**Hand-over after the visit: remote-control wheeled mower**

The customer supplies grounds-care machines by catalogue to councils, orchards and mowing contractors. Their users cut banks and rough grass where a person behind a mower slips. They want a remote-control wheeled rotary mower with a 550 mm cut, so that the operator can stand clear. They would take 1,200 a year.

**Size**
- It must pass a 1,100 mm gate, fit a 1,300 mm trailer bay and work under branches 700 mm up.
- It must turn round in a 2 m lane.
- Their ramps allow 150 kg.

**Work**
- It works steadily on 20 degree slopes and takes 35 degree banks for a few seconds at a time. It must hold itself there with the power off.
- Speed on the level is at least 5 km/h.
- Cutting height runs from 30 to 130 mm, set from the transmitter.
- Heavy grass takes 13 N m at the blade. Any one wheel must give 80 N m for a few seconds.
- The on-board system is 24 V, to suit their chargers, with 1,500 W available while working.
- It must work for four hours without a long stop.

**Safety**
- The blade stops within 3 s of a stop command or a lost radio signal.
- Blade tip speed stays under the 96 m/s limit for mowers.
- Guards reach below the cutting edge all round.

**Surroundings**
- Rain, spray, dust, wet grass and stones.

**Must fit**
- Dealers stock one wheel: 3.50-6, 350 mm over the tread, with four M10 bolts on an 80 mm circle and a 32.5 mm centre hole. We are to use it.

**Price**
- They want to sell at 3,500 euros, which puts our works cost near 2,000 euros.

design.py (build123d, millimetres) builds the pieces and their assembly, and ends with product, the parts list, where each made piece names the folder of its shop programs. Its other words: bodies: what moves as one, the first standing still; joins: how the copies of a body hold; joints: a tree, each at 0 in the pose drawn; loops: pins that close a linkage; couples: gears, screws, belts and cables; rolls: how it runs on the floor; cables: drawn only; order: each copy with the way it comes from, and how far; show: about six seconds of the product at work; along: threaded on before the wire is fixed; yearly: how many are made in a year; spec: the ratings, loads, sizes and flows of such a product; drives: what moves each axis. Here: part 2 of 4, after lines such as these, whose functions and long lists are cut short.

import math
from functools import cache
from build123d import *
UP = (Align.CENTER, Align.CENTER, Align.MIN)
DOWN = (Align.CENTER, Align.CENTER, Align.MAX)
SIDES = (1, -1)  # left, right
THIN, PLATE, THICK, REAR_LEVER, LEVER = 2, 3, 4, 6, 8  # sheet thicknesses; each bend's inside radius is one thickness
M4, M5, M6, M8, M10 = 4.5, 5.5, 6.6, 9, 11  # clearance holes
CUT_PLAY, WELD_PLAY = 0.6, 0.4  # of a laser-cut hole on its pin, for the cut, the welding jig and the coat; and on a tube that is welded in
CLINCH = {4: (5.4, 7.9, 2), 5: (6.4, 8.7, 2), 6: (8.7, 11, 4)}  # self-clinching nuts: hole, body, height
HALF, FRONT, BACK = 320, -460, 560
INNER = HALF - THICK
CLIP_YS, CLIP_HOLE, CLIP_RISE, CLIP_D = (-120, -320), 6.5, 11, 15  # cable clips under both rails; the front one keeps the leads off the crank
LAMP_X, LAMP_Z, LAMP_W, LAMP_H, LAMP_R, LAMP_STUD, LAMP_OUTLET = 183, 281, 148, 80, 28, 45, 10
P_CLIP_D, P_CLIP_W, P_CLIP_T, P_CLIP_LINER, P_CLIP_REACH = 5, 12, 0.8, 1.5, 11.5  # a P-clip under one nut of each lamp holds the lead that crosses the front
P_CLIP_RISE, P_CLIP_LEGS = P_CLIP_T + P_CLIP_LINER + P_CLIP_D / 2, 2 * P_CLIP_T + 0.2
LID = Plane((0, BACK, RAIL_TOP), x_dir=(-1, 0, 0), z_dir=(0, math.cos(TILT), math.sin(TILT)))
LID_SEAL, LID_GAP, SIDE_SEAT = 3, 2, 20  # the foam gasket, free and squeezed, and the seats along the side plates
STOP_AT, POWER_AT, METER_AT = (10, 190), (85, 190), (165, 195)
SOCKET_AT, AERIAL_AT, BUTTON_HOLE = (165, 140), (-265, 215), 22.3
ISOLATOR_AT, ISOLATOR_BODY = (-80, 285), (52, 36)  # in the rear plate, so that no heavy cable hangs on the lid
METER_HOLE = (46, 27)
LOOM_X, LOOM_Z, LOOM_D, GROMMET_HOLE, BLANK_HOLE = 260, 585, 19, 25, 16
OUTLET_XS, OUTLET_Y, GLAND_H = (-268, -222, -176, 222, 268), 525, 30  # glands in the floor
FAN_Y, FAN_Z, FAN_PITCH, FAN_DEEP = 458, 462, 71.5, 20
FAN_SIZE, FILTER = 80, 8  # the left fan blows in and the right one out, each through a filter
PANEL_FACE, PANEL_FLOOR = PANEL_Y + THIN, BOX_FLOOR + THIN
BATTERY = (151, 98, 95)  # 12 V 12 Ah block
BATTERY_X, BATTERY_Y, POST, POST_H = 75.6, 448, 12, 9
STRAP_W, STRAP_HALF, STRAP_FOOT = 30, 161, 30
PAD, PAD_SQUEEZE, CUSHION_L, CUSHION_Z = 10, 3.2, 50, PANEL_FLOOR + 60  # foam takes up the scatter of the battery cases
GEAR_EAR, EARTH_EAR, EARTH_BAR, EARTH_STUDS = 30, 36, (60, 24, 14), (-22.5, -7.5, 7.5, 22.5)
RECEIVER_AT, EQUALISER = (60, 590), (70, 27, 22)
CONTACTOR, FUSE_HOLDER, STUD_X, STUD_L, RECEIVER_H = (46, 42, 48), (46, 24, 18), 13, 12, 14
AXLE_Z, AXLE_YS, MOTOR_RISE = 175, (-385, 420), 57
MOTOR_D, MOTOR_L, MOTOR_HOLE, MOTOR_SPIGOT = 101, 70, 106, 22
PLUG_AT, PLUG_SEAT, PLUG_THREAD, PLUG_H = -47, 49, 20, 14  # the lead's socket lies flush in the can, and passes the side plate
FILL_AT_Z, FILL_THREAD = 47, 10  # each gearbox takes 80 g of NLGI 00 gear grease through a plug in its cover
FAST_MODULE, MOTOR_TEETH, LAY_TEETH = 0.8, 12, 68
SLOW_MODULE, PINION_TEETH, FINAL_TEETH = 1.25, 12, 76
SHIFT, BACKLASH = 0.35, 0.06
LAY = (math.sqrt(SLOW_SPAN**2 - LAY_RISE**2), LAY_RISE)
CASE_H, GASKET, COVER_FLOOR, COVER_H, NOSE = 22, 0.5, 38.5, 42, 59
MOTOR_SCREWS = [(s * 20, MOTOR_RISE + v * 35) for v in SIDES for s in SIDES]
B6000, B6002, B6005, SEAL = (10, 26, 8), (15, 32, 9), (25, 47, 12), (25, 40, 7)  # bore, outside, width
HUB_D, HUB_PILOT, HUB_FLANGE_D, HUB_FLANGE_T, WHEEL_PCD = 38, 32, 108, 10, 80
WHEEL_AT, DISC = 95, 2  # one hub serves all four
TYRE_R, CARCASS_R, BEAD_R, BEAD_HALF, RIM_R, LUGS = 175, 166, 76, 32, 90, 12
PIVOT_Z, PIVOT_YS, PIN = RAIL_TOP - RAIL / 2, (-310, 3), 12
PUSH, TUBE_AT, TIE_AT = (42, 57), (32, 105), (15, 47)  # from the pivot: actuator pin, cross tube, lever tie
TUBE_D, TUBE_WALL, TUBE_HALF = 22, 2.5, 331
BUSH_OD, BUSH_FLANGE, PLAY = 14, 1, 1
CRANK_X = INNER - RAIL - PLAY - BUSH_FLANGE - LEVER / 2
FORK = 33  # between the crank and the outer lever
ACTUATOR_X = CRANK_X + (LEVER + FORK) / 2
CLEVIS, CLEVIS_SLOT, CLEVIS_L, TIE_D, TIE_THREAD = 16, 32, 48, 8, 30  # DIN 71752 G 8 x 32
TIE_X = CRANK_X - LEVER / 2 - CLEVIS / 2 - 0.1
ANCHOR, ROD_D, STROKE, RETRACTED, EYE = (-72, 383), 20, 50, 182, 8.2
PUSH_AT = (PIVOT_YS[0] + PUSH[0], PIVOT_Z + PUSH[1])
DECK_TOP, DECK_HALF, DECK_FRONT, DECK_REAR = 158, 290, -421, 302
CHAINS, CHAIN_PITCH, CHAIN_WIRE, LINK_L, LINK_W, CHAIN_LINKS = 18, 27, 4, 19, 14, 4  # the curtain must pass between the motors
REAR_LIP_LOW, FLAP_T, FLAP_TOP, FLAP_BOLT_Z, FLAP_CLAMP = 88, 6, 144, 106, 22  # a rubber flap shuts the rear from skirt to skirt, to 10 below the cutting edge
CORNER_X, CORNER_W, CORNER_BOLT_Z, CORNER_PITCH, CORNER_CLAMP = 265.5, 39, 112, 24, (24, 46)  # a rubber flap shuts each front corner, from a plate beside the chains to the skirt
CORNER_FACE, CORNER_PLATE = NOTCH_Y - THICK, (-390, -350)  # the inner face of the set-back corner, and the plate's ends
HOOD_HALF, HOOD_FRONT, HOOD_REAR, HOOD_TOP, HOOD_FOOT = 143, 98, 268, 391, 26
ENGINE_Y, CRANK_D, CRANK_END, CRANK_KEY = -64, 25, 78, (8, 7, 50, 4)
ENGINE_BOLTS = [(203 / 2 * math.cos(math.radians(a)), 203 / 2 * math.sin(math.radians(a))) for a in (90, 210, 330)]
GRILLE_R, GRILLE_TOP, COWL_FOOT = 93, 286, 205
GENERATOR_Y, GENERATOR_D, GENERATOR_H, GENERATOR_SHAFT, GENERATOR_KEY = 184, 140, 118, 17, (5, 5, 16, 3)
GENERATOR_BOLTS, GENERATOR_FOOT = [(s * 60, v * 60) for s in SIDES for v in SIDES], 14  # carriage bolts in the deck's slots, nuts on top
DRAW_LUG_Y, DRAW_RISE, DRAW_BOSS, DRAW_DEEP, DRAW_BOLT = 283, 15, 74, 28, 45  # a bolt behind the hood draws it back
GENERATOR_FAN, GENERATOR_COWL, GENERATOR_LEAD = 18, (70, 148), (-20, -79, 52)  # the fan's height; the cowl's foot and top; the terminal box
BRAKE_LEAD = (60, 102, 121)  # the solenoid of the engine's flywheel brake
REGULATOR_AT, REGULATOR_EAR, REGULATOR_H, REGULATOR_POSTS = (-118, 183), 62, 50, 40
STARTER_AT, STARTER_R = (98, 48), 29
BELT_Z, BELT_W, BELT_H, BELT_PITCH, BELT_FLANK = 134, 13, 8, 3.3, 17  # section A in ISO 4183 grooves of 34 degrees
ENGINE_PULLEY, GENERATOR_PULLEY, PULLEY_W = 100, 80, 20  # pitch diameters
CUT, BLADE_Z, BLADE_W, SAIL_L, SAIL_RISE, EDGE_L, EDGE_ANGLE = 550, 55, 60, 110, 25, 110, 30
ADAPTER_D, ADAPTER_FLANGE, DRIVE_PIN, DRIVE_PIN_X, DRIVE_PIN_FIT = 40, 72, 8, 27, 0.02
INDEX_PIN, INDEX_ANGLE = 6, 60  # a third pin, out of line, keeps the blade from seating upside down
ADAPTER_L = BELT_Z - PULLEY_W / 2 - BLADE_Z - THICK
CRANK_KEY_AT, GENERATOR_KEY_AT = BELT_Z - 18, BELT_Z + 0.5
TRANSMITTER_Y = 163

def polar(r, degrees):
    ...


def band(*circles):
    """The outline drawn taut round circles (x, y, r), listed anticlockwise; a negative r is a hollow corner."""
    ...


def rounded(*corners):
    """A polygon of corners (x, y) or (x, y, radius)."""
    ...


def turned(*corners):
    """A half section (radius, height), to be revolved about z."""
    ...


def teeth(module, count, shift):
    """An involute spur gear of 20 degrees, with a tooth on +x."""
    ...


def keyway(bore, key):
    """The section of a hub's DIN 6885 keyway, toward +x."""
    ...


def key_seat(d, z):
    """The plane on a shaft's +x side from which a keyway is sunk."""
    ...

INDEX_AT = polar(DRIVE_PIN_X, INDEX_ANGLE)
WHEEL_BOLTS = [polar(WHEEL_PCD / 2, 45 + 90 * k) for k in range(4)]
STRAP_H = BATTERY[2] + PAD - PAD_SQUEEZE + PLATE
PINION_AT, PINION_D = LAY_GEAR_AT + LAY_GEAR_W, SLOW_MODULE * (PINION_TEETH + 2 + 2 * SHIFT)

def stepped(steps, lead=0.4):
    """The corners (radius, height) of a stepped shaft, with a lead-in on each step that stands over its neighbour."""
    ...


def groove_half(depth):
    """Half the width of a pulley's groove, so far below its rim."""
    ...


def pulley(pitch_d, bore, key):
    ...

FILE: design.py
def make_generator_pulley():
    return pulley(GENERATOR_PULLEY, GENERATOR_SHAFT, GENERATOR_KEY)


ADAPTER_STEPS = [(ADAPTER_FLANGE, 0, 12), (ADAPTER_D, 12, ADAPTER_L)]


def make_blade_adapter():
    with BuildPart() as adapter:
        revolve(turned(*stepped(ADAPTER_STEPS)))
        Cylinder(CRANK_D / 2, ADAPTER_L, align=UP, mode=Mode.SUBTRACT)
        chamfer(adapter.edges().filter_by(GeomType.CIRCLE).filter_by(lambda e: e.radius < CRANK_D * 0.6), 0.5)
        extrude(keyway(CRANK_D, CRANK_KEY), ADAPTER_L, dir=(0, 0, 1), mode=Mode.SUBTRACT)
        with GridLocations(2 * DRIVE_PIN_X, 0, 2, 1):
            Cylinder((DRIVE_PIN - DRIVE_PIN_FIT) / 2, ADAPTER_L, align=UP, mode=Mode.SUBTRACT)
        with Locations(INDEX_AT):
            Cylinder((INDEX_PIN - DRIVE_PIN_FIT) / 2, ADAPTER_L, align=UP, mode=Mode.SUBTRACT)
    return adapter.part


BLADE_TIP = math.sqrt((CUT / 2) ** 2 - (BLADE_W / 2) ** 2)  # the cutting corner runs on the 550 circle
SAIL_W, SAIL_R = 42, 16  # each trailing corner, SAIL_L by SAIL_W, is folded up on a slant; no edge is notched
SAIL_SLANT = math.atan2(SAIL_W, SAIL_L)
SAIL_ARC = math.radians(SAIL_RISE) * (SAIL_R + THICK / 2)  # the bend's width in the flat
SAIL = Plane((BLADE_TIP - SAIL_L, BLADE_W / 2, 0), x_dir=(SAIL_L, -SAIL_W, 0), z_dir=(0, 0, 1))  # x runs along the start of the bend


def sail_span(out):
    """Where the blank's trailing edge and its end lie along the bend, so far out from the bend's start."""
    return out / math.tan(SAIL_SLANT), math.hypot(SAIL_L, SAIL_W) - out * math.tan(SAIL_SLANT)


def blade_flat():
    with BuildPart() as blank:
        with BuildSketch():
            Rectangle(2 * BLADE_TIP, BLADE_W)
            Circle(10.4 / 2, mode=Mode.SUBTRACT)
            with PolarLocations(DRIVE_PIN_X, 2):
                Circle((DRIVE_PIN + CUT_PLAY) / 2, mode=Mode.SUBTRACT)
            with PolarLocations(DRIVE_PIN_X, 2, INDEX_ANGLE):
                Circle((INDEX_PIN + CUT_PLAY) / 2, mode=Mode.SUBTRACT)
        extrude(amount=THICK)
    return blank.part


def sail():
    """The bend and the wing that rises from it."""
    def bent(share):
        return Pos(0, 0, SAIL_R + THICK) * Rot(share * SAIL_RISE, 0, 0) * Pos(0, 0, -SAIL_R - THICK)

    def across_bend(share):
        start, end = sail_span(share * SAIL_ARC)
        return bent(share) * (Plane.XZ * rounded((start, 0), (end, 0), (end, THICK), (start, THICK)))

    start, end = sail_span(SAIL_ARC)
    corner = SAIL_L * math.cos(SAIL_SLANT), SAIL_L * math.sin(SAIL_SLANT) - SAIL_ARC
    with BuildPart() as wing:
        loft([across_bend(k / 4) for k in range(5)])
        extrude(bent(1) * rounded((start, 0), (end, 0), corner), THICK)
    return SAIL.location * wing.part


@cache
def blade_blank():
    """The blade before its edges are ground. It turns clockwise seen from above; a sail behind each edge lifts the grass."""
    with BuildPart() as blade:
        add(blade_flat())
        with BuildSketch():
            with PolarLocations(0, 2):
                add(rounded((BLADE_TIP - SAIL_L, BLADE_W / 2), (BLADE_TIP, BLADE_W / 2 - SAIL_W), (BLADE_TIP, BLADE_W / 2)))
        extrude(amount=THICK, mode=Mode.SUBTRACT)
        with PolarLocations(0, 2):
            add(sail())
    return blade.part


def make_blade():
    run = THICK / math.tan(math.radians(EDGE_ANGLE))
    bevel = rounded((-BLADE_W / 2, 0), (-BLADE_W / 2 + run, THICK), (-BLADE_W / 2, THICK))
    with BuildPart() as blade:
        add(blade_blank())
        for s in SIDES:
            extrude(Plane((s * (BLADE_TIP - EDGE_L), 0, 0), x_dir=(0, s, 0), z_dir=(s, 0, 0)) * bevel, EDGE_L, dir=(s, 0, 0), mode=Mode.SUBTRACT)
    return blade.part


# ---------------------------------------------------------------- standard parts

HEXAGON = {4: (7, 2.8, 3.2, 5), 5: (8, 3.5, 4.7, 6.5), 6: (10, 4, 5.2, 7), 8: (13, 5.3, 6.8, 9.2), 10: (16, 6.4, 8.4, 11.4), 12: (18, 7.5, 10.8, 14.4)}  # flats, head, nut, locknut


def hexagon(flats, height):
    with BuildPart() as head:
        with BuildSketch():
            RegularPolygon(flats / 2, 6, major_radius=False)
        extrude(amount=height)
        corner, edge = flats * 0.6, flats * 0.075
        revolve(turned((0, 0), (flats / 2 - 0.05, 0), (corner, edge), (corner, height - edge), (flats / 2 - 0.05, height), (0, height)), mode=Mode.INTERSECT)
    return head.part


def shank(d, length):
    return turned((0, 0), (0, -length), (d * 0.4, -length), (d / 2, d * 0.1 - length), (d / 2, 0))


def make_hexagon_bolt(d, length):
    with BuildPart() as bolt:
        add(hexagon(*HEXAGON[d][:2]))
        revolve(shank(d, length))
    return bolt.part


def make_flange_bolt(d, length):
    flats, height, flange = {6: (10, 6.6, 14.2), 8: (13, 8.1, 18), 10: (15, 9.2, 22.3)}[d]
    with BuildPart() as bolt:
        add(hexagon(flats, height))
        revolve(turned((0, 0), (flange / 2, 0), (flange / 2, d * 0.15), (flats / 2 - 0.5, d * 0.3), (0, d * 0.3)))
        revolve(shank(d, length))
    return bolt.part


def make_carriage_bolt():  # DIN 603 M8 x 30
    with BuildPart() as bolt:
        revolve(turned((0, 0), (10, 0), (10, 0.8), (5.5, 4.5, 12), (0, 4.5)))
        Box(8, 8, 5, align=DOWN)
        revolve(shank(8, 30))
    return bolt.part


def make_flange_nut():  # DIN 6923 M8
    with BuildPart() as nut:
        add(hexagon(13, 8))
        revolve(turned((0, 0), (8.95, 0), (8.95, 1.2), (6, 2.4), (0, 2.4)))
        Cylinder(4, 8, align=UP, mode=Mode.SUBTRACT)
    return nut.part


def socket_screw(head, height, key, d, length):
    with BuildPart() as screw:
        revolve(head)
        revolve(shank(d, length))
        with BuildSketch(Plane.XY.offset(height)):
            RegularPolygon(key / 2, 6, major_radius=False)
        extrude(amount=-height * 0.55, mode=Mode.SUBTRACT)
    return screw.part


def make_cap_screw(length):  # M5
    return socket_screw(turned((0, 0), (4.25, 0), (4.25, 4.5), (3.85, 5), (0, 5)), 5, 4, 5, length)


def make_fill_plug():  # DIN 908 M10 x 1
    return socket_screw(turned((0, 0), (7, 0), (7, 2.6), (6.6, 3), (0, 3)), 3, 5, FILL_THREAD, 8)


def make_button_screw(d, length):
    r, height = d * 0.95, d * 0.55
    with BuildSketch(Plane.XZ) as head:
        with BuildLine():
            Polyline((r * 0.45, height), (0, height), (0, 0), (r, 0), (r, height * 0.15))
            RadiusArc((r, height * 0.15), (r * 0.45, height), -r * 1.1)
        make_face()
    return socket_screw(head.sketch, height, {3: 2, 4: 2.5, 5: 3}[d], d, length)


def make_locknut(d):
    flats, _, height, overall = HEXAGON[d]
    with BuildPart() as nut:
        add(hexagon(flats, height))
        with Locations((0, 0, height)):
            Cone(flats * 0.47, flats * 0.4, overall - height, align=UP)
        Cylinder(d / 2, overall, align=UP, mode=Mode.SUBTRACT)
    return nut.part


def make_thin_nut():  # M8
    with BuildPart() as nut:
        add(hexagon(13, 4))
        Cylinder(4, 4, align=UP, mode=Mode.SUBTRACT)
    return nut.part


def make_ring(bore, outside, height):
    """A washer, spacer, standoff or bearing ring."""
    with BuildPart() as ring:
        Cylinder(outside / 2, height, align=UP)
        Cylinder(bore / 2, height, align=UP, mode=Mode.SUBTRACT)
    return ring.part


def make_bearing_rings(bore, outside, width):
    shoulder = bore + 0.32 * (outside - bore)
    return make_ring(bore, shoulder, width), make_ring(shoulder + 0.6, outside, width)


def make_rod(d, length):
    with BuildPart() as rod:
        revolve(turned(*stepped([(d, 0, length)], d * 0.1)))
    return rod.part


def make_tube_plug():
    r = TUBE_D / 2 - TUBE_WALL
    with BuildPart() as plug:
        revolve(turned((0, 0), (r - 2, 0), (r - 2, -10), (r - 0.5, -10), (r + 0.3, -6), (r, -6), (r, 0), (TUBE_D / 2, 0), (TUBE_D / 2, 2.5, 1.5), (0, 2.5)))
    return plug.part


def make_clinch_nut(d):
    hole, outside, height = CLINCH[d]
    with BuildPart() as nut:
        revolve(turned((d / 2, -0.9), (hole / 2, -0.9), (hole / 2, 0), (outside / 2, 0), (outside / 2, height), (d / 2, height)))
    return nut.part


def make_key(key):
    with BuildPart() as bar:
        with BuildSketch():
            SlotOverall(key[2], key[0])
        extrude(amount=key[1])
    return bar.part


CLEVIS_PIN = {8: (14, 3, 2, 3.5), 12: (20, 4, 3.2, 5.5)}  # ISO 2341: head, its height, cross hole, hole to end


def make_clevis_pin(d, length):
    head, height, hole, end = CLEVIS_PIN[d]
    with BuildPart() as pin:
        revolve(turned((0, -length), (d / 2 - 1, -length), (d / 2, 2 - length), (d / 2, 0), (head / 2, 0), (head / 2, height - 1.2), (head / 2 - 1.2, height), (0, height)))
        with Locations((0, 0, end - length)):
            Cylinder(hole / 2, d, rotation=(90, 0, 0), mode=Mode.SUBTRACT)
    return pin.part


def make_split_pin(d, hole):
    """For a pin of diameter d. The eye seats on z = 0; the legs run down, and are opened along x."""
    half, gap = hole * 0.44, 0.03  # half-round wire
    bend, eye = half * 1.15, half * 1.05
    sweep_in = math.degrees(math.acos((bend + gap) / (bend + eye)))
    with BuildPart() as pin:
        for s in SIDES:
            with BuildSketch() as section:
                Circle(half)
                with Locations((s * (gap - 2 * half), 0)):
                    Rectangle(4 * half, 4 * half, mode=Mode.SUBTRACT)
            with BuildLine(Plane.XZ) as leg:
                straight = Line((s * gap, 0), (s * gap, -d))
                opening = TangentArc(straight @ 1, (s * (gap + bend), -d - bend), tangent=(0, -1))
                Line(opening @ 1, opening @ 1 + opening % 1 * d * 0.45)
            sweep(section.sketch, path=leg.line)
        x, z = gap + bend - polar(bend, sweep_in)[0], polar(bend, sweep_in)[1]
        with BuildLine(Plane.XZ) as loop:
            foot = TangentArc((-gap, 0), (-x, z), tangent=(0, 1))
            crown = TangentArc((-x, z), (x, z), tangent=foot % 1)
            TangentArc((x, z), (gap, 0), tangent=crown % 1)
        sweep(section.sketch, path=loop.line)
    return pin.part


def make_cable_tie(d):
    """Closed round a loom of that diameter, which runs along z."""
    with BuildPart() as tie:
        Cylinder(d / 2 + 1.2, 3.6)
        with Locations((d / 2 + 2.3, 0, 0)):
            Box(4.6, 6.4, 6.2)
            Box(4.6, 2.4, 4.2, mode=Mode.SUBTRACT)
        Cylinder(d / 2 + 0.6, 3.6)
        Cylinder(d / 2, 6.2, mode=Mode.SUBTRACT)
    return tie.part


def make_cable_clip():
    """A tie on a barbed stud. It seats on z = 0; the cables run along y."""
    r = CLIP_HOLE / 2 - 0.1
    with BuildPart() as clip:
        Box(12, 10, CLIP_RISE - CLIP_D / 2 - 0.4, align=UP)
        with Locations(Location((0, 0, CLIP_RISE), (90, 0, 0))):
            Cylinder(CLIP_D / 2 + 1.2, 4.8)
            Cylinder(CLIP_D / 2, 10, mode=Mode.SUBTRACT)
        revolve(turned((0, 0), (0, -7), (r - 0.8, -7), (r + 0.6, -THIN - 0.3), (r, -THIN - 0.3), (r, 0)))
        Box(2.4, 10, 7, align=DOWN, mode=Mode.SUBTRACT)
    return clip.part


def make_p_clip_band():
    """It seats on z = 0; the cable runs along y, and the stud stands at +x."""
    loop, bend, upper, end = P_CLIP_RISE - P_CLIP_T / 2, 1.5 + P_CLIP_T / 2, P_CLIP_LEGS - P_CLIP_T / 2, P_CLIP_REACH + P_CLIP_W / 2
    fall = math.degrees(math.asin((P_CLIP_RISE - upper - bend) / (loop + bend)))
    knee = polar(loop + bend, fall)[0]
    with BuildPart() as clip:
        with BuildLine(Plane.XZ) as path:
            Line((end, P_CLIP_T / 2), (0, P_CLIP_T / 2))
            CenterArc((0, P_CLIP_RISE), loop, -90, -270 - fall)
            CenterArc((knee, upper + bend), bend, 180 - fall, 90 + fall)
            Line((knee, upper), (end, upper))
        with BuildSketch(Plane.YZ.offset(end)):
            with Locations((0, P_CLIP_T / 2)):
                Rectangle(P_CLIP_W, P_CLIP_T)
        sweep(path=path.line)
        with Locations((P_CLIP_REACH, 0)):
            Cylinder(5.3 / 2, 2 * P_CLIP_RISE, mode=Mode.SUBTRACT)
        fillet(clip.edges().filter_by(Axis.Z).group_by(Axis.X)[-1], 0.4 * P_CLIP_W)
    return clip.part


def make_p_clip_liner():
    """A rubber channel that grips the band's edges."""
    with BuildPart() as liner:
        with BuildSketch(Plane.YZ) as channel:
            with Locations((0, P_CLIP_LINER / 2)):
                Rectangle(P_CLIP_W + 2.4, P_CLIP_LINER + 2 * P_CLIP_T)
            with Locations((0, P_CLIP_T / 2)):
                Rectangle(P_CLIP_W + 0.1, P_CLIP_T + 0.1, mode=Mode.SUBTRACT)
            with Locations((0, -0.5)):
                Rectangle(P_CLIP_W - 4, 1.2, mode=Mode.SUBTRACT)
        extrude(amount=3.6)
        revolve(channel.sketch, axis=Axis((0, 0, P_CLIP_RISE), (0, 1, 0)), revolution_arc=272)
        split(bisect_by=Plane.XY)  # the nut presses its lips flat on the plate
    return liner.part


def make_gland(thread, flats, bore):  # with its dome nut; the insert that closes on the cables is left out
    with BuildPart() as gland:
        add(hexagon(flats, 7))
        with Locations((0, 0, 12)):
            add(hexagon(flats, 10))
        revolve(turned((0, -9), (thread / 2, -9), (thread / 2, 12), (flats / 2 - 0.5, 12), (flats / 2 - 0.5, GLAND_H, 5), (0, GLAND_H)))
        Cylinder(bore / 2, 3 * GLAND_H, mode=Mode.SUBTRACT)
    return gland.part


def make_bush(length):
    with BuildPart() as bush:
        bore = PIN / 2 + 0.03
        revolve(turned((bore, -length), (BUSH_OD / 2 - 0.2, -length), (BUSH_OD / 2, 0.6 - length), (BUSH_OD / 2, 0), (10, 0), (10, BUSH_FLANGE), (bore, BUSH_FLANGE)))
    return bush.part


def make_shaft_seal():
    r, outer, w = SEAL[0] / 2 - 0.3, SEAL[1] / 2 + 0.12, SEAL[2]  # lip and rim as sold: both are squeezed
    with BuildPart() as seal:
        revolve(turned((r + 1.5, 0), (outer - 0.5, 0), (outer, 0.7), (outer, w - 0.7), (outer - 0.5, w), (outer - 2, w), (outer - 2, 2), (r + 2.2, 2), (r + 2.4, 6.5), (r + 1.5, 6.5), (r, 5), (r + 1.4, 2)))
    return seal.part


def make_grommet(hole, bore):
    r = hole / 2
    with BuildPart() as grommet:
        revolve(turned((bore / 2, 2), (bore / 2, -THIN - 2), (r, -THIN - 2), (r + 1.5, -THIN - 0.6), (r + 1.5, -THIN), (r, -THIN), (r, 0), (r + 3, 0), (r + 3, 2, 0.8)))
    return grommet.part


def make_blanking_plug():
    with BuildPart() as plug:
        add(make_grommet(BLANK_HOLE, 12))
        Cylinder(BLANK_HOLE / 2, 2, align=UP)
    return plug.part


def make_clevis():
    """The pin's axis is z, the thread runs along +x."""
    with BuildPart() as clevis:
        with BuildSketch():
            add(rounded((-10, -CLEVIS / 2, 5), (CLEVIS_SLOT + 4, -CLEVIS / 2), (CLEVIS_SLOT + 4, CLEVIS / 2), (-10, CLEVIS / 2, 5)))
            Circle(EYE / 2, mode=Mode.SUBTRACT)
        extrude(amount=CLEVIS / 2, both=True)
        with Locations(Plane.YZ.offset(CLEVIS_SLOT)):
            Cylinder(7, CLEVIS_L - CLEVIS_SLOT, align=UP)
            Cylinder(TIE_D / 2, CLEVIS_L - CLEVIS_SLOT, align=UP, mode=Mode.SUBTRACT)
        Box(2 * CLEVIS_SLOT, CLEVIS, LEVER + 0.3, mode=Mode.SUBTRACT)
    return clevis.part


def make_chain():
    """It hangs from the origin, its first link in the yz plane."""
    r = (LINK_W - CHAIN_WIRE) / 2
    straight = (LINK_L + CHAIN_WIRE) / 2 - r
    with BuildPart() as link:
        with BuildLine(Plane.YZ):
            Line((r, 0), (r, straight))
            ThreePointArc((r, straight), (0, straight + r), (-r, straight))
            Line((-r, straight), (-r, -straight))
            ThreePointArc((-r, -straight), (0, -straight - r), (r, -straight))
            Line((r, -straight), (r, 0))
        with BuildSketch():
            with Locations((0, r)):
                Circle(CHAIN_WIRE / 2)
        sweep()
    return Part([Location((0, 0, -LINK_L / 2 - k * (LINK_L - 0.02)), (0, 0, 90 * (k % 2))) * link.part.solid() for k in range(CHAIN_LINKS)])


def make_belt():
    top, span = BELT_PITCH, GENERATOR_Y - ENGINE_Y
    path = band((0, 0, ENGINE_PULLEY / 2), (0, span, GENERATOR_PULLEY / 2)).wire()
    section = rounded((top, -groove_half(0)), (top, groove_half(0)), (top - BELT_H, groove_half(BELT_H)), (top - BELT_H, -groove_half(BELT_H)))
    with BuildPart() as belt:
        sweep(Plane((0, -ENGINE_PULLEY / 2, 0), x_dir=(0, -1, 0), z_dir=(-1, 0, 0)) * section, path)
    return belt.part


# ---------------------------------------------------------------- wheels, motors and actuators


TYRE_WALL = 7


def carcass(inset):
    w, crown = BEAD_HALF - inset, CARCASS_R - inset
    with BuildSketch(Plane.XZ) as section:
        with BuildLine():
            Polyline((RIM_R, w), (BEAD_R, w), (BEAD_R, -w), (RIM_R, -w))
            for s in SIDES:
                ThreePointArc((RIM_R, s * w), (124, s * (w + 12)), (crown - 9, s * (w + 3)))
            ThreePointArc((crown - 9, w + 3), (crown, 0), (crown - 9, -w - 3))
        make_face()
    return section.sketch


def tyre_lug(side):
    """Half a chevron, from the crown over the shoulder."""
    foot = [(33, -4, 4), (5, -4, 5), (-1, 10), (-17, 26), (-24, 54), (-4, 54), (2, 32), (17, 16), (33, 9, 4)]
    shoulder = [(126, -12), (TYRE_R + 5, -12), (TYRE_R - 4, 33), (TYRE_R - 17, 45), (140, 46), (126, 39)]
    with BuildPart() as lug:
        extrude(Plane.YZ.offset(120) * rounded(*[(t, side * w, *r) for t, w, *r in foot]), 60, dir=(1, 0, 0))
        extrude(Rot(0, 0, -5) * turned(*[(r, side * w) for r, w in shoulder]), 60, both=True, mode=Mode.INTERSECT)
        Cylinder(TYRE_R, 120, rotation=(0, 0, 180), mode=Mode.INTERSECT)
        for r, t, lean in ((162, -9, 0.55), (150, -15, 0.2)):  # the mould's vents leave whiskers on the shoulder
            with Locations(Plane((r, t, side * 39), z_dir=(lean, 0, side))):
                Cylinder(0.8, 22, align=UP)
    return lug.part


def make_tyre():
    with BuildPart() as tyre:
        revolve(carcass(0))
        add(Pos(0, 0, -0.8) * make_ring(2 * CARCASS_R - 2, 2 * CARCASS_R + 1.6, 1.6))  # the mould's seam
        for s in SIDES:
            with PolarLocations(0, LUGS, start_angle=s * 90 / LUGS):
                add(tyre_lug(s))
        revolve(carcass(TYRE_WALL), mode=Mode.SUBTRACT)
    return tyre.part


VALVE = Plane((*polar(66, 100), 8.5), z_dir=(*polar(-13, 100), 16))  # square to the rim's well


def make_rim():
    """Two pressed halves, back to back."""
    half = [(HUB_PILOT / 2 + 0.25, DISC), (58, DISC, 4), (BEAD_R - DISC, 15, 4), (BEAD_R - DISC, BEAD_HALF + DISC, 3), (RIM_R - 5, BEAD_HALF + DISC, 2), (RIM_R - 1.5, BEAD_HALF + 6.5),
            (RIM_R, BEAD_HALF + 5), (RIM_R - 4, BEAD_HALF), (BEAD_R, BEAD_HALF), (BEAD_R, 14)]
    with BuildPart() as rim:
        revolve(turned(*half, (59, 0), *[(c[0], -c[1], *c[2:]) for c in half[::-1]]))
        with Locations(*WHEEL_BOLTS):
            Cylinder(M10 / 2, 2 * DISC, mode=Mode.SUBTRACT)
        with Locations(VALVE):
            Cylinder(4, 12, mode=Mode.SUBTRACT)
    return rim.part


def make_valve():
    with BuildPart() as valve:
        revolve(turned((0, -5), (6, -5), (6, -2.3), (4, -2.3), (4, 0.3), (5.5, 0.3), (5.5, 3), (3, 10), (3, 18), (4.5, 18), (4.5, 28, 1.5), (0, 28)))
    return valve.part


MOTOR_CAP, MOTOR_FLANGE, MOTOR_BORE, MAGNET_END, SCREW_SINK = 10, 6, 36, -38, 5
BRAKE_PLATE, BRAKE_DISC, BRAKE_MAGNET = -48, -51.2, -53.9  # where each begins, from the motor's face; the brake lies inside the can
MOTOR_HOLES = [(x, y - MOTOR_RISE) for x, y in MOTOR_SCREWS]
MOTOR_SOCKET = Plane((0, PLUG_SEAT, PLUG_AT), x_dir=(1, 0, 0), z_dir=(0, 1, 0))


def make_motor_case():
    """The front flange, the steel can with its magnets, and the plate that carries the brushes and the brake's lining."""
    r, end, wall = MOTOR_D / 2, MOTOR_CAP - MOTOR_L, 43.3
    with BuildPart() as case:
        revolve(turned((6.05, 4), (MOTOR_SPIGOT / 2 - 0.4, 4), (MOTOR_SPIGOT / 2 - 0.02, 3.5), (MOTOR_SPIGOT / 2 - 0.02, 0), (r, 0), (r, end), (wall, end), (wall, BRAKE_PLATE - 3), (5.05, BRAKE_PLATE - 3),
                       (5.05, BRAKE_PLATE), (wall, BRAKE_PLATE), (wall, MAGNET_END), (MOTOR_BORE, MAGNET_END), (MOTOR_BORE, -MOTOR_FLANGE), (6.05, -MOTOR_FLANGE)))
        with Locations(*MOTOR_HOLES):
            Cylinder(M5 / 2, MOTOR_L, align=DOWN, mode=Mode.SUBTRACT)
        with Locations(MOTOR_SOCKET):
            Cylinder(PLUG_THREAD / 2 + 2.5, 5, align=UP, mode=Mode.SUBTRACT)
            Cylinder(PLUG_THREAD / 2, 5.2, align=DOWN, mode=Mode.SUBTRACT)
    return case.part


def make_motor_cap():
    """The screw in its middle draws the brake off, so that the mower can be pushed."""
    r, end = MOTOR_D / 2 + 1.5, -MOTOR_L
    with BuildPart() as cap:
        revolve(turned((0, end), (16, end), (17, end + 1.5), (r - 19, end + 1.5), (r - 18, end), (r, end, 2), (r, end + MOTOR_CAP), (MOTOR_BORE - 1, end + MOTOR_CAP), (MOTOR_BORE - 1, end + 3), (0, end + 3)))
        with Locations(*[(*p, end) for p in MOTOR_HOLES]):
            Cylinder(M5 / 2, MOTOR_CAP, align=UP, mode=Mode.SUBTRACT)
            Cylinder(9.5 / 2, SCREW_SINK, align=UP, mode=Mode.SUBTRACT)
        with BuildSketch(Plane.XY.offset(end)):
            RegularPolygon(2.5, 6, major_radius=False)
        extrude(amount=2, mode=Mode.SUBTRACT)
    return cap.part


def make_brake_magnet():  # its springs press the disc on the plate until the coil is fed
    with BuildPart() as magnet:
        revolve(turned((8, BRAKE_MAGNET), (8, 3 - MOTOR_L), (MOTOR_BORE - 1, 3 - MOTOR_L), (MOTOR_BORE - 1, BRAKE_MAGNET)))
    return magnet.part


def make_brake_disc():
    with BuildPart() as disc:
        with BuildSketch(Plane.XY.offset(BRAKE_DISC)):
            Circle(MOTOR_BORE - 2)
            RegularPolygon(4, 6, major_radius=False, mode=Mode.SUBTRACT)
        extrude(amount=BRAKE_MAGNET + 0.2 - BRAKE_DISC)
    return disc.part


def make_motor_rotor():
    """Commutator, armature and shaft, with the pinion cut on one end and a hexagon for the brake disc on the other."""
    face = -MOTOR_FLANGE - 0.2
    with BuildPart() as rotor:
        revolve(turned((0, BRAKE_DISC), (5, BRAKE_DISC), (5, BRAKE_PLATE + 0.2), (14, BRAKE_PLATE + 0.2), (14, MAGNET_END - 2), (MOTOR_BORE - 1, MAGNET_END), (MOTOR_BORE - 1, face - 2), (9, face - 2), (9, face), (6, face), (6, 10), (0, 10)))
        extrude(Plane.XY.offset(10) * teeth(FAST_MODULE, MOTOR_TEETH, SHIFT), PINION_AT + 0.5 - 10, dir=(0, 0, 1))
        with BuildSketch(Plane.XY.offset(BRAKE_DISC)):
            RegularPolygon(4, 6, major_radius=False)
        extrude(amount=-6)
    return rotor.part


def make_motor_plug():
    """Keyed, with two power pins and two for the brake; its collar screws into the can."""
    r = PLUG_THREAD / 2
    with BuildPart() as plug:
        revolve(turned((0, -4.5), (r, -4.5), (r, 0), (r + 2, 0), (r + 2, 8, 1), (7.5, 8), (6.5, PLUG_H), (0, PLUG_H)))
    return plug.part


ACTUATOR_GEARS, ACTUATOR_TUBE, ACTUATOR_OFFSET = (16, 46), 160, 38  # along the rod from the rear pin; motor above the tube


def make_actuator_housing():
    with BuildPart() as housing:
        with BuildSketch(Plane.YZ.offset(ACTUATOR_GEARS[0])):
            add(band((0, 0, 19), (0, ACTUATOR_OFFSET, 21.5)))
        extrude(amount=ACTUATOR_GEARS[1] - ACTUATOR_GEARS[0])
        fillet(housing.faces().sort_by(Axis.X)[0].edges(), 4)
        with BuildSketch(Plane.YZ.offset(ACTUATOR_GEARS[0] + 12)):  # the seam of its gear cover
            Rectangle(60, 140)
            add(band((0, 0, 18.4), (0, ACTUATOR_OFFSET, 20.9)), mode=Mode.SUBTRACT)
        extrude(amount=1, mode=Mode.SUBTRACT)
        with Locations(Plane.YZ.offset(ACTUATOR_GEARS[1])), Locations(*[(s * 16.5, ACTUATOR_OFFSET / 2 - 2) for s in SIDES]):
            Cylinder(3, 2.5, align=UP)  # and its screws
        with Locations(Plane.YZ.offset(-10)):
            Cylinder(ROD_D / 2, ACTUATOR_GEARS[0] + 10, align=UP)
        with Locations(Plane.YZ.offset(ACTUATOR_GEARS[1])):
            Cylinder(16, ACTUATOR_TUBE - ACTUATOR_GEARS[1], align=UP)
            Cylinder(ROD_D / 2 + 0.05, ACTUATOR_TUBE - ACTUATOR_GEARS[1], align=UP, mode=Mode.SUBTRACT)
        Cylinder(EYE / 2, ROD_D, rotation=(90, 0, 0), mode=Mode.SUBTRACT)
    return housing.part


def make_actuator_motor():
    with BuildPart() as motor:
        revolve(turned((0, 0), (21, 0), (21, 8), (20, 8), (20, 84), (20.5, 84), (20.5, 90, 2), (5, 90), (4, 92), (0, 92)))
    return motor.part


def make_actuator_wiper():
    with BuildPart() as wiper:
        revolve(turned((ROD_D / 2 + 0.05, 0), (15.5, 0), (15.5, 5, 1.5), (ROD_D / 2 + 0.05, 5)))
    return wiper.part


def make_actuator_rod():
    """Its eye is at the origin."""
    length = RETRACTED - ACTUATOR_GEARS[1] + 10
    with BuildPart() as rod:
        with Locations(Plane.YZ.offset(10 - length)):
            add(make_rod(ROD_D, length))
        Cylinder(EYE / 2, ROD_D, rotation=(90, 0, 0), mode=Mode.SUBTRACT)
    return rod.part


# ---------------------------------------------------------------- engine and generator: from the crank's axis, on the deck

HEAD_X, HEAD_Z, HEAD_FRONT, FLYWHEEL_R, EXHAUST_DIP = 27, 104, -230, 82, 60


def block(x0, x1, y0, y1, z0, z1, r):
    with BuildPart() as solid:
        with Locations((x0, y0, z0)):
            Box(x1 - x0, y1 - y0, z1 - z0, align=Align.MIN)
        fillet(solid.edges(), r)
    return solid.part


def make_engine_block():
    """Sump, crankcase, finned cylinder and head, with the starter and carburettor."""
    with BuildPart() as case:
        with BuildSketch():
            Circle(84)
            for p in ENGINE_BOLTS:
                add(band((0, 0, 36), (*p, 13)))
        extrude(amount=18)
        add(block(-86, 86, -92, 86, 12, 150, 22))
        with Locations((0, 0, 140)):
            Cylinder(104, 40, align=UP)  # fan housing
        add(block(HEAD_X - 43, HEAD_X + 43, HEAD_FRONT, -70, HEAD_Z - 46, HEAD_Z + 46, 8))
        with BuildSketch(*[Plane.XZ.offset(104 + 11 * k) for k in range(10)]):
            with Locations((HEAD_X - 8, HEAD_Z + 2)):
                RectangleRounded(128, 116, 16)
        extrude(amount=3)
        with Locations((HEAD_X, -185, HEAD_Z)):
            with Locations(Plane.YZ.offset(40)):
                Cylinder(19, 27, align=UP)  # carburettor
            with Locations(Plane.YZ.offset(-108)):
                Cylinder(14, 70, align=UP)  # exhaust stub
        with Locations(Plane((HEAD_X - 35, -212, HEAD_Z + 30), z_dir=(-0.7, -0.45, 0.55))):
            Cylinder(9, 48, align=UP)  # spark plug cap
        with Locations((*STARTER_AT, 50)):
            Cylinder(STARTER_R, 100, align=UP)  # starter
        with Locations(Plane((-75, 30, 40), z_dir=(-0.42, 0, 1))):
            Cylinder(11, 118, align=UP)  # oil filler
            with Locations((0, 0, 112)):
                Cylinder(17, 14, align=UP)
                Box(5, 30, 24, align=UP)
        Cylinder(29.8, 6, align=DOWN)  # pilot in the deck
        Cylinder(15.05, 400, mode=Mode.SUBTRACT)
        with Locations(*ENGINE_BOLTS):
            Cylinder(8 / 2, 18, align=UP, mode=Mode.SUBTRACT)
    return case.part

def make_crankshaft():
    """With its flywheel and cooling fan."""
    shoulder, end = BELT_Z + PULLEY_W / 2 - DECK_TOP, CRANK_END - DECK_TOP
    with BuildPart() as shaft:
        revolve(turned((5, end), (CRANK_D / 2 - 1, end), (CRANK_D / 2 - 0.02, end + 1), (CRANK_D / 2 - 0.02, shoulder), (15, shoulder), (15, 180.2), (FLYWHEEL_R - 3, 180.2), (FLYWHEEL_R - 3, 215), (24, 215), (24, 262), (0, 262), (0, end + 30), (5, end + 30)))
        with Locations((0, 0, 215)), PolarLocations(62, 12):
            Box(32, 2, 30, align=UP)
        with BuildSketch(key_seat(CRANK_D, CRANK_KEY_AT - DECK_TOP)):
            SlotOverall(CRANK_KEY[2], CRANK_KEY[0])
        extrude(amount=CRANK_KEY[3], both=True, mode=Mode.SUBTRACT)
    return shaft.part


SHROUD_PLAN = [(50, -226), (92, -203), (116, -152), (134, -85), (144, -10), (146, 60), (142, 112), (118, 148), (62, 157)]
BLISTER_PLAN = [(40, -190), (72, -165), (96, -118), (112, -62), (120, -5), (114, 45), (95, 82), (66, 106), (34, 117)]


def plan(side, nose, tail, z, inset):
    """A smooth outline that is the same left and right, drawn in by inset."""
    wide, middle, long = max(x for x, _ in side), (nose + tail) / 2, (tail - nose) / 2
    points = [(0, nose), *side, (0, tail), *[(-x, y) for x, y in side[::-1]]]
    with BuildSketch(Plane.XY.offset(z)) as outline:
        with BuildLine():
            Spline(*[(x * (1 - inset / wide), middle + (y - middle) * (1 - inset / long)) for x, y in points], periodic=True)
        make_face()
    return outline.sketch


@cache
def cowl_body():
    """The housing over the flywheel's fan, and the nose that runs down over the shroud."""
    side_view = rounded((-20, COWL_FOOT), (-20, GRILLE_TOP - 3), (-92, GRILLE_TOP - 4, 60), (-205, 243, 20), (-231, 226, 5), (-235, 184), (-215, 184), (-215, COWL_FOOT))
    top_view = rounded((-88, -24), (-64, -118, 120), (-47, -240), (47, -240), (64, -118, 120), (88, -24))
    with BuildPart() as cowl:
        extrude(Plane.YZ * side_view, GRILLE_R, both=True)
        extrude(top_view, GRILLE_TOP, dir=(0, 0, 1), mode=Mode.INTERSECT)
        revolve(turned((0, COWL_FOOT), (GRILLE_R + 4, COWL_FOOT), (GRILLE_R + 4, GRILLE_TOP - 16), (GRILLE_R, GRILLE_TOP + 1, 4), (GRILLE_R - 7, GRILLE_TOP + 1), (GRILLE_R - 8, GRILLE_TOP), (0, GRILLE_TOP)))
    return cowl.part


def make_engine_shroud():
    """The blower shroud, with the fuel tank in its rear."""
    with BuildPart() as shroud:
        loft([plan(SHROUD_PLAN, -230, 158, z, inset) for z, inset in ((180, 3), (186, 0), (214, 1), (228, 9), (240, 22), (245, 36))], ruled=True)
        loft([plan(BLISTER_PLAN, -198, 120, z, inset) for z, inset in ((232, 0), (252, 4), (263, 12), (269, 24))])
        extrude(Plane.YZ * rounded((-245, 212), (-150, 247), (-60, 275), (-245, 275)), 150, both=True, mode=Mode.SUBTRACT)
        with Locations((*FILLER, 215)):
            Cylinder(22, FILLER_Z - 215, align=UP)
        add(cowl_body(), mode=Mode.SUBTRACT)
        Cylinder(FLYWHEEL_R, GRILLE_TOP, align=UP, mode=Mode.SUBTRACT)
    return shroud.part


FILLER, FILLER_Z = (102, 120), 246
NOSE_TOP = Plane((0, -92, GRILLE_TOP - 4), x_dir=(1, 0, 0), z_dir=(0, -39, 113))


def make_engine_cowl():
    pitch = 11
    holes = [(pitch * (i + j % 2 / 2), pitch * 0.866 * j) for i in range(-8, 9) for j in range(-9, 10)]
    with BuildPart() as cowl:
        add(cowl_body())
        Cylinder(FLYWHEEL_R + 2, GRILLE_TOP - 3, align=UP, mode=Mode.SUBTRACT)
        with BuildSketch(Plane.XY.offset(GRILLE_TOP)):
            with Locations(*[p for p in holes if 42 < math.hypot(*p) < 80]):
                RegularPolygon(4.4, 6, major_radius=False, rotation=30)
        extrude(amount=-3, mode=Mode.SUBTRACT)
        with Locations((0, 0, GRILLE_TOP)):
            Cylinder(36, 1, align=UP)
        with BuildSketch(NOSE_TOP.offset(-5)):  # the bead round the nose
            add(rounded((-64, -1), (-44, -116, 36), (44, -116, 36), (64, -1)))
            add(rounded((-62, 3), (-41.5, -113, 33), (41.5, -113, 33), (62, 3)), mode=Mode.SUBTRACT)
        extrude(amount=6.5)
        with BuildSketch(NOSE_TOP):  # sunk panels beside the middle rib, and their louvres
            add(rounded((-59, -2), (-39.5, -111, 31), (39.5, -111, 31), (59, -2), (24, -10), (-24, -10)))
            add(rounded((-25, 0), (-9, -115), (9, -115), (25, 0)), mode=Mode.SUBTRACT)
        extrude(amount=3, both=True, mode=Mode.SUBTRACT)
        with BuildSketch(NOSE_TOP):
            for s in SIDES:
                with Locations((s * 43, -16)):
                    Circle(4.5)
                with Locations(*[(s * (36 - 3.5 * k), -38 - 19 * k) for k in range(4)]):
                    Rectangle(24, 6, rotation=s * 18)
        extrude(amount=-10, mode=Mode.SUBTRACT)
    return cowl.part


def make_fuel_cap():
    with BuildPart() as cap:
        with BuildSketch():
            Circle(27)
            with PolarLocations(24, 6):
                Circle(7)
        extrude(amount=15)
        chamfer(cap.faces().sort_by(Axis.Z)[-1].edges(), 1.5)
        with Locations((0, 0, 15)):
            Cone(20, 16, 3, align=UP)
    return cap.part


def make_valve_cover():
    with BuildPart() as cover:
        with BuildSketch():
            RectangleRounded(96, 96, 12)
        extrude(amount=4)
        with BuildSketch(Plane.XY.offset(4)):
            RectangleRounded(84, 86, 8)
            with GridLocations(82, 80, 2, 2):
                Circle(14, mode=Mode.SUBTRACT)
        extrude(amount=18, taper=12)
        with Locations((0, 0, 4)), GridLocations(82, 80, 2, 2):
            add(hexagon(10, 6))
    return cover.part


def make_silencer():
    """In its perforated heat shield."""
    with BuildPart() as silencer:
        add(block(-165, HEAD_X - 108, -254, -106, 42, 160, 9))
        with BuildSketch(Plane.XZ.offset(254)):
            with Locations((-122, 96)), GridLocations(30, 11, 2, 8):
                SlotOverall(24, 4.5)
        extrude(amount=-3, mode=Mode.SUBTRACT)
        with Locations((-146, -180, 160)):
            Box(1.5, 150, 2, mode=Mode.SUBTRACT)  # seam
        with Locations(Plane((-165, -205, 116), z_dir=(0, *polar(1, 180 + EXHAUST_DIP)))):  # the deflector turns the gas forward and down, on to the deck
            Sphere(15)
            Cylinder(15, 34, align=UP)
            Cylinder(13.5, 34, align=UP, mode=Mode.SUBTRACT)
        with Locations(Plane.YZ.offset(-165)):
            with Locations((-192, 131), (-233, 116)):
                add(Rot(180, 0, 0) * hexagon(8, 4))
            with Locations((-240, 142), (-130, 142), (-130, 60), (-240, 60)):
                Cylinder(4.5, 3, align=DOWN)
    return silencer.part


def make_engine_brake():  # a spring lays its shoe on the flywheel and earths the ignition, unless this solenoid is fed
    x, y, z = BRAKE_LEAD
    with BuildPart() as brake:
        add(block(-40, x - 50, 86, y + 8, z - 14, z + 17, 2))
        with Locations(Plane((x, y, z), z_dir=(-1, 0, 0))):
            Cylinder(15, 55, align=UP)
    return brake.part


def make_air_cleaner():
    inside, seam = HEAD_X + 67, 166
    with BuildPart() as box:
        extrude(Plane.XY.offset(60) * rounded((inside, -238, 6), (seam, -238), (seam, -96), (146, -96), (inside, -160)), 112, dir=(0, 0, 1))
        add(block(seam - 6, 199, -240, -88, 54, 178, 14))
        add(block(seam - 4, seam + 5, -243, -85, 51, 181, 4))  # rim of the lid
        with Locations((seam, -200, 180), (seam, -135, 180)):
            Box(24, 30, 8)  # its clips
    return box.part


def make_generator_stator():
    with BuildPart() as stator:
        with BuildSketch():
            for p in GENERATOR_BOLTS:
                add(band((0, 0, 50), (*p, 11)))
        extrude(amount=GENERATOR_FOOT)
        Cylinder(GENERATOR_D / 2 - 12, GENERATOR_H, align=UP)
        with Locations((0, 0, 22)), PolarLocations(GENERATOR_D / 2 - 7, 24):
            Box(14, 3, GENERATOR_H - 30, align=UP)
        Box(22, DRAW_BOSS, DRAW_RISE + 11, align=(Align.CENTER, Align.MIN, Align.MIN))
        x, y, z = GENERATOR_LEAD
        add(block(x - 14, x + 14, y - 9, -50, z - 24, z, 2))  # terminal box
        revolve(turned((0, 0), (11.05, 0), (11.05, 18), (45, 18), (45, GENERATOR_H - 14), (8.55, GENERATOR_H - 14), (8.55, GENERATOR_H), (0, GENERATOR_H)), mode=Mode.SUBTRACT)
        with Locations(*GENERATOR_BOLTS):
            Cylinder(12 / 2, GENERATOR_FOOT, align=UP, mode=Mode.SUBTRACT)
        with Locations(Plane((0, DRAW_BOSS, DRAW_RISE), z_dir=(0, 1, 0))):
            Cylinder(8 / 2, DRAW_DEEP, align=DOWN, mode=Mode.SUBTRACT)
    return stator.part


def make_generator_fan():  # about 25 litres a second at 4000 rpm: 370 W of losses warm them by 12 K
    with BuildPart() as fan:
        Cylinder(GENERATOR_D / 2 - 10, THIN, align=UP)
        Cylinder(14, GENERATOR_FAN - 4, align=UP)
        with PolarLocations(GENERATOR_D / 4 + 8, 11):
            Box(32, THIN, GENERATOR_FAN, align=UP)
        Cylinder((GENERATOR_SHAFT - 0.1) / 2, GENERATOR_FAN, align=UP, mode=Mode.SUBTRACT)
    return fan.part


def make_generator_cowl():  # it leads the air down the fins, and out over the regulator
    r, (foot, top) = GENERATOR_D / 2 - 0.05, GENERATOR_COWL
    with BuildPart() as cowl:
        revolve(turned((r, foot), (r + 1.5, foot), (r + 1.5, top, 9.5), (0, top), (0, top - 1.5), (r, top - 1.5, 8)))
        with BuildSketch(Plane.XY.offset(top)):
            with PolarLocations(0, 18):
                add(band((20, 0, 2.2), (48, 0, 4.5)))
        extrude(amount=-1.5, mode=Mode.SUBTRACT)
    return cowl.part


GENERATOR_END = BELT_Z - PULLEY_W / 2 - 23 - DECK_TOP


def make_generator_rotor():
    shoulder = BELT_Z + PULLEY_W / 2 - DECK_TOP
    steps = [(12, GENERATOR_END, shoulder - PULLEY_W + 1), (GENERATOR_SHAFT - 0.03, shoulder - PULLEY_W + 1, shoulder), (22, shoulder, 18.2), (88, 18.2, GENERATOR_H - 14.2), (GENERATOR_SHAFT, GENERATOR_H - 14.2, GENERATOR_H + GENERATOR_FAN)]
    with BuildPart() as rotor:
        revolve(turned(*stepped(steps)))
        with BuildSketch(key_seat(GENERATOR_SHAFT, GENERATOR_KEY_AT - DECK_TOP)):
            SlotOverall(GENERATOR_KEY[2], GENERATOR_KEY[0])
        extrude(amount=GENERATOR_KEY[3], both=True, mode=Mode.SUBTRACT)
    return rotor.part


def make_regulator():
    with BuildPart() as regulator:
        with BuildSketch():
            RectangleRounded(32, 2 * REGULATOR_EAR + 18, 5)
            with GridLocations(0, 2 * REGULATOR_EAR, 1, 2):
                Circle(M6 / 2, mode=Mode.SUBTRACT)
        extrude(amount=THICK)
        Box(32, 96, REGULATOR_H, align=UP)
        with Locations((0, 0, REGULATOR_H)):
            with GridLocations(0, 9, 1, 7):
                Box(32, 3, 22, align=UP)
            with GridLocations(0, 2 * REGULATOR_POSTS, 1, 2):  # terminals: three phases ahead, plus and minus behind
                Box(26, 12, POST_H, align=UP)
    return regulator.part


# ---------------------------------------------------------------- lamps, transmitter and switchgear

LAMP_BASE, LAMP_DEEP = 5, 21


def make_lamp_base():
    """The back, with three rows of reflector cups, two studs and the cable outlet."""
    with BuildPart() as base:
        with BuildSketch():
            RectangleRounded(LAMP_W, LAMP_H, LAMP_R)
        extrude(amount=LAMP_BASE)
        with BuildSketch():
            with Locations((0, -9)):
                RectangleRounded(96, 50, 7)
        extrude(amount=LAMP_DEEP - 4)
        with Locations((0, -9, LAMP_DEEP - 4)), GridLocations(13, 16, 7, 3):
            Cone(2, 6, 5, align=DOWN, mode=Mode.SUBTRACT)
        with Locations((0, -9, LAMP_DEEP - 4)), GridLocations(0, 16, 1, 2):
            Box(92, 2, 1.5, align=UP)  # ribs between the rows
        with GridLocations(2 * LAMP_STUD, 0, 2, 1):
            Cylinder(5 / 2, 14, align=DOWN)
        Cylinder(LAMP_OUTLET / 2 - 0.3, 8, align=DOWN)
    return base.part


def make_lamp_guide():
    """The red light guide that arches round the reflector."""
    with BuildPart() as guide:
        with BuildSketch():
            RectangleRounded(LAMP_W - 10, LAMP_H - 10, LAMP_R - 5)
            with Locations((0, -16)):
                RectangleRounded(98, 66, 8, mode=Mode.SUBTRACT)
        extrude(amount=LAMP_DEEP - LAMP_BASE - 2)
        chamfer(guide.faces().sort_by(Axis.Z)[-1].edges().filter_by(lambda e: e.center().Y > -25), 0.8)
    return guide.part


def make_lamp_lens():
    with BuildPart() as lens:
        with BuildSketch():
            RectangleRounded(LAMP_W, LAMP_H, LAMP_R)
        extrude(amount=LAMP_DEEP - LAMP_BASE)
        fillet(lens.faces().sort_by(Axis.Z)[-1].edges(), 5)
        with GridLocations(72, LAMP_H, 2, 2):  # its clips
            Box(16, 4, 9, align=UP)
        with BuildSketch():
            RectangleRounded(LAMP_W - 6, LAMP_H - 6, LAMP_R - 3)
        extrude(amount=LAMP_DEEP - LAMP_BASE - 1.5, mode=Mode.SUBTRACT)
    return lens.part


GIMBALS, TRANSMITTER_T = [(s * 55, 114) for s in SIDES], 52  # across and up from its foot
TRANSMITTER_PANELS = [(0, 38, 70, 46), (0, 143, 36, 56), (0, 78, 18, 12), *[(s * 45, 25 + 13 * k, 11, 10) for s in SIDES for k in range(3)], *[(s * 58, 157, 34, 18) for s in SIDES]]


def transmitter_recesses():
    with BuildSketch() as recesses:
        with Locations(*GIMBALS):
            Circle(27)
        for x, y, w, h in TRANSMITTER_PANELS:
            with Locations((x, y)):
                RectangleRounded(w, h, 4)
    return recesses.sketch


def transmitter_chassis():
    return block(-80, 80, 14, 168, -7, -4, 1)


def make_transmitter_case():
    """Its face lies on z = 0."""
    side = [(76, 0, 12), (88, 40, 80), (91, 120, 200), (89, 170, 12), (40, 185, 30)]
    with BuildPart() as case:
        extrude(rounded(*side, *[(-x, y, r) for x, y, r in side[::-1]]), TRANSMITTER_T, dir=(0, 0, -1))
        fillet(case.faces().filter_by(Axis.Z).edges(), 7)
        with Locations(*GIMBALS):
            Cone(33, 30, 3, align=UP)
        extrude(transmitter_recesses(), 4, both=True, mode=Mode.SUBTRACT)
        add(transmitter_chassis(), mode=Mode.SUBTRACT)
        with Locations(*[(s * 70, 24 + 14 * k) for s in SIDES for k in range(3)]):
            Box(26, 1.5, 2, mode=Mode.SUBTRACT)  # grip grooves
        add(block(-24, 24, 178, 203, -38, -12, 5))  # aerial housing
        with BuildSketch(Plane.XY.offset(-32)):  # carrying handle
            add(rounded((-50, 172), (50, 172), (44, 206, 10), (-44, 206, 10)))
            add(rounded((-46, 172), (46, 172), (40.5, 202, 7), (-40.5, 202, 7)), mode=Mode.SUBTRACT)
        extrude(amount=4)
        for s in SIDES:
            with Locations(Plane((s * 80, 165, -20), z_dir=(s * 0.5, 1, 0))):
                Cone(2, 3, 26, align=UP)  # shoulder switches
    return case.part


def make_transmitter_controls():
    """Gimbals with their sticks, display, keys and switches."""
    with BuildPart() as controls:
        add(transmitter_chassis())
        extrude(Plane.XY.offset(-4) * transmitter_recesses(), 3)
        with Locations(*GIMBALS):
            Box(36, 16, 6)
            Cylinder(2, 20, align=UP)
            with Locations((0, 0, 14)):
                Cylinder(4.5, 14, align=UP)
        with Locations(*[(s * 58, 157, -1) for s in SIDES]):
            Cylinder(5, 5, align=UP)
            Cone(1.5, 2.5, 18, align=UP)
        with Locations((0, 157, -1)):
            Cylinder(8, 10, align=UP)
    return controls.part


BATTERY_POSTS = [(s * 60, 36) for s in SIDES]


def make_battery():
    with BuildPart() as battery:
        with BuildSketch():
            RectangleRounded(*BATTERY[:2], 4)
        extrude(amount=BATTERY[2])
        with Locations(*[(*p, BATTERY[2]) for p in BATTERY_POSTS]):
            Box(POST, POST, POST_H, align=UP)
    return battery.part


def make_pad(length):
    with BuildPart() as pad:
        Box(length, STRAP_W, PAD, align=DOWN)
    return pad.part


def make_fan_frame():
    with BuildPart() as frame:
        with BuildSketch():
            RectangleRounded(FAN_SIZE, FAN_SIZE, 4)
            Circle(38.2, mode=Mode.SUBTRACT)
            with GridLocations(FAN_PITCH, FAN_PITCH, 2, 2):
                Circle(4.3 / 2, mode=Mode.SUBTRACT)
        extrude(amount=FAN_DEEP)
        Box(78, 4, 3, align=UP)
        Box(4, 78, 3, align=UP)
        Cylinder(17.5, 3, align=UP)
        Cylinder(4, FAN_DEEP - 7, align=UP)
    return frame.part


def make_fan_filter():  # a frame of slats that shed spray outward; the dust mat behind them is left out
    with BuildPart() as frame:
        with BuildSketch():
            RectangleRounded(FAN_SIZE, FAN_SIZE, 4)
            with GridLocations(FAN_PITCH, FAN_PITCH, 2, 2):
                Circle(4.3 / 2, mode=Mode.SUBTRACT)
            Circle(FAN_SIZE / 2 - 1, mode=Mode.SUBTRACT)
        extrude(amount=FILTER)
        with Locations((0, 0, FILTER / 2)), GridLocations(0, 6, 1, 11):
            Box(FAN_SIZE - 1, 9, 1, rotation=(45, 0, 0))
    return frame.part


def make_fan_rotor():
    with BuildPart() as rotor:
        with Locations((0, 0, 3.3)):
            Cylinder(17.5, FAN_DEEP - 5, align=UP)
        with Locations((0, 0, FAN_DEEP / 2 + 1)), PolarLocations(26, 7):
            Box(20, 18, 1.2, rotation=(45, 0, 0))
        Cylinder(4.05, FAN_DEEP - 6.8, align=UP, mode=Mode.SUBTRACT)
    return rotor.part


def eared(size, ear=GEAR_EAR, studs=(-STUD_X, STUD_X)):
    """A switchgear block on a foot with two screw holes."""
    with BuildPart() as unit:
        with BuildSketch():
            RectangleRounded(2 * ear + 12, size[1], 3)
            with GridLocations(2 * ear, 0, 2, 1):
                Circle(M4 / 2, mode=Mode.SUBTRACT)
        extrude(amount=3)
        Box(*size, align=UP)
        with Locations(*[(x, 0, size[2]) for x in studs]):
            Cylinder(3, STUD_L, align=UP)
            add(hexagon(10, 5))
    return unit.part


def make_contactor():
    return eared(CONTACTOR)


def make_fuse_holder():
    return eared(FUSE_HOLDER)


def make_earth_bar():
    return eared(EARTH_BAR, EARTH_EAR, EARTH_STUDS)


def make_equaliser():
    length, width, height = EQUALISER
    return block(-length / 2, length / 2, -width / 2, width / 2, 0, height, 1.5)


def make_receiver():
    return block(-22, 22, -13, 13, 0, RECEIVER_H, 1.5)


DEEP = {STOP_AT: 47, POWER_AT: 37, METER_AT: 20, SOCKET_AT: 18, AERIAL_AT: 16}  # from the lid's face to the terminals


def panel_unit(front, thread, behind, deep):
    """A control whose collar seats on the lid at z = 0; front is its half section."""
    with BuildPart() as unit:
        revolve(turned((0, -deep), (behind / 2, -deep), (behind / 2, -13), (thread / 2, -13), (thread / 2, 0), *front))
    return unit.part


def make_stop_button():
    return panel_unit([(14.75, 0), (14.75, 11), (9, 11), (9, 20), (20, 20), (20, 35, 3), (0, 39)], 22, 21, DEEP[STOP_AT])


def make_power_button():
    return panel_unit([(12.5, 0), (12, 2.2), (8.5, 2.2), (8.5, 2.5), (0, 2.5)], 22, 20, DEEP[POWER_AT])


def make_isolator():  # its body seats on z = 0, behind the plate; rubber boots cover its studs
    d, deep = ISOLATOR_BODY
    with BuildPart() as isolator:
        revolve(turned((0, -deep), (d / 2, -deep, 3), (d / 2, 0), (11, 0), (11, 16), (5, 16), (5, 2), (0, 2)))
        with Locations(Location((0, 0, -deep), (180, 0, 0))), GridLocations(2 * STUD_X, 0, 2, 1):
            Cylinder(4, STUD_L, align=UP)
            add(hexagon(13, 5))
    return isolator.part


def make_isolator_key():
    with BuildPart() as key:
        with Locations((0, 0, 2)):
            Cylinder(5, 20, align=UP)
        with Locations((0, 0, 18)):
            Box(42, 7, 16, align=UP)
    return key.part


def make_charge_socket():
    return panel_unit([(9.5, 0), (9.5, 4), (6.6, 4), (6.6, -6), (0, -6)], 16, 12, DEEP[SOCKET_AT])


def make_aerial():
    return panel_unit([(5, 0), (5, 12), (4, 14), (3.5, 48, 2), (0, 48)], 6, 3, DEEP[AERIAL_AT])


def make_panel_nut(thread, flats, height):
    with BuildPart() as nut:
        add(hexagon(flats, height))
        Cylinder(thread / 2, height, align=UP, mode=Mode.SUBTRACT)
    return nut.part


def make_meter():
    with BuildPart() as meter:
        Box(METER_HOLE[0] + 4, METER_HOLE[1] + 4, 2.5, align=UP)
        Box(METER_HOLE[0] - 0.4, METER_HOLE[1] - 0.4, DEEP[METER_AT], align=DOWN)
        for s in SIDES:  # its catches
            extrude(Plane.XZ * rounded((s * 22, -THIN - 0.1), (s * (METER_HOLE[0] / 2 + 0.5), -THIN - 0.1), (s * 22, -14)), 4, both=True)
    return meter.part


# ---------------------------------------------------------------- places


def facing(at, way, x_dir=None):
    return Plane(at, x_dir=x_dir, z_dir=way).location


def across(side, x, y, z, way=1):
    """At x on that side, with z outward (or inward) and the piece's x along the machine."""
    return facing((side * x, y, z), (side * way, 0, 0), (0, side * way, 0))


def under(x, y, z):
    return Location((x, y, z), (180, 0, 0))


def on_panel(x, z, out=0):
    return facing((x, PANEL_FACE + out, z), (0, 1, 0), (-1, 0, 0))


def on_cover(at, out=THIN):
    return LID.location * Pos(*at, LID_GAP + out)


def meshing(turn, count, other, toward):
    """The angle of a gear of `other` teeth that lies toward that angle from a gear standing at `turn`."""
    return toward + 180 + 180 / other - (turn - toward) * count / other


CORNERS = [(s, y) for y in AXLE_YS for s in SIDES]
CORNER_NAMES = [f"{end} {side}" for end in ("front", "rear") for side in ("left", "right")]
DRIVES = [across(s, HALF, y, AXLE_Z) for s, y in CORNERS]
LAY_TURN = meshing(0, FINAL_TEETH, PINION_TEETH, math.degrees(math.atan2(LAY[1], LAY[0])))
MOTOR_TURN = meshing(0, LAY_TEETH, MOTOR_TEETH, math.degrees(math.atan2(MOTOR_RISE - LAY[1], -LAY[0])))
MOTORS = [d * Pos(0, MOTOR_RISE, -GASKET) for d in DRIVES]
ROD_WAY = Vector(0, PUSH_AT[0] - ANCHOR[0], PUSH_AT[1] - ANCHOR[1]).normalized()
ACTUATORS = [facing((s * ACTUATOR_X, *ANCHOR), (0, ROD_WAY.Z, -ROD_WAY.Y), ROD_WAY) for s in SIDES]
ALONG_ROD = Plane.YZ.location
ARMS = [(s, x, y, t) for x, y, t in zip((CRANK_X, TIE_X), PIVOT_YS, (LEVER, REAR_LEVER)) for s in SIDES]  # side, plane, pivot and thickness of the four cranks
LUG_GAP = LEVER + BUSH_FLANGE + PLAY
PIVOT_PINS, DECK_PIN, ANCHOR_PIN, TIE_PIN, PUSH_BOLT = (50, 60), 30, 40, 25, 90  # lengths
ANCHOR_LUGS = (HALF - THICK / 2, 2 * ACTUATOR_X - HALF + THICK / 2)
OUTER_X = CRANK_X + LEVER + FORK
PUSH_HEAD, PUSH_NUT = OUTER_X + LEVER / 2 + 1.6, TIE_X - CLEVIS / 2 - 2.4  # the locknut leaves the clevis 0.8 of play
TIE_ENDS = [(PIVOT_YS[0] + PUSH[0], 1), (PIVOT_YS[1] + PUSH[0], -1)]
ENGINE, GENERATOR = Pos(0, ENGINE_Y, DECK_TOP), Pos(0, GENERATOR_Y, DECK_TOP)
LAMPS = [facing((s * LAMP_X, FRONT, LAMP_Z), (0, -1, 0), (1, 0, 0)) for s in SIDES]
P_CLIPS = [p * under(LAMP_STUD, P_CLIP_REACH, -PLATE) * Rot(0, 0, 90) for p in LAMPS]
ISOLATOR = facing((ISOLATOR_AT[0], BACK - PLATE, ISOLATOR_AT[1]), (0, 1, 0), (1, 0, 0))
FLAP = facing((0, DECK_REAR - THICK, FLAP_BOLT_Z), (0, -1, 0), (1, 0, 0))
CORNER_FLAPS = [facing((s * CORNER_X, CORNER_FACE, CORNER_BOLT_Z), (0, 1, 0), (-1, 0, 0)) for s in SIDES]
STRAP_TOP = PANEL_FLOOR + STRAP_H
FANS = [across(s, INNER, FAN_Y, FAN_Z, -1) for s in SIDES]
TRANSMITTER = facing((0, TRANSMITTER_Y, HOOD_TOP), (0, -1, 0), (1, 0, 0))
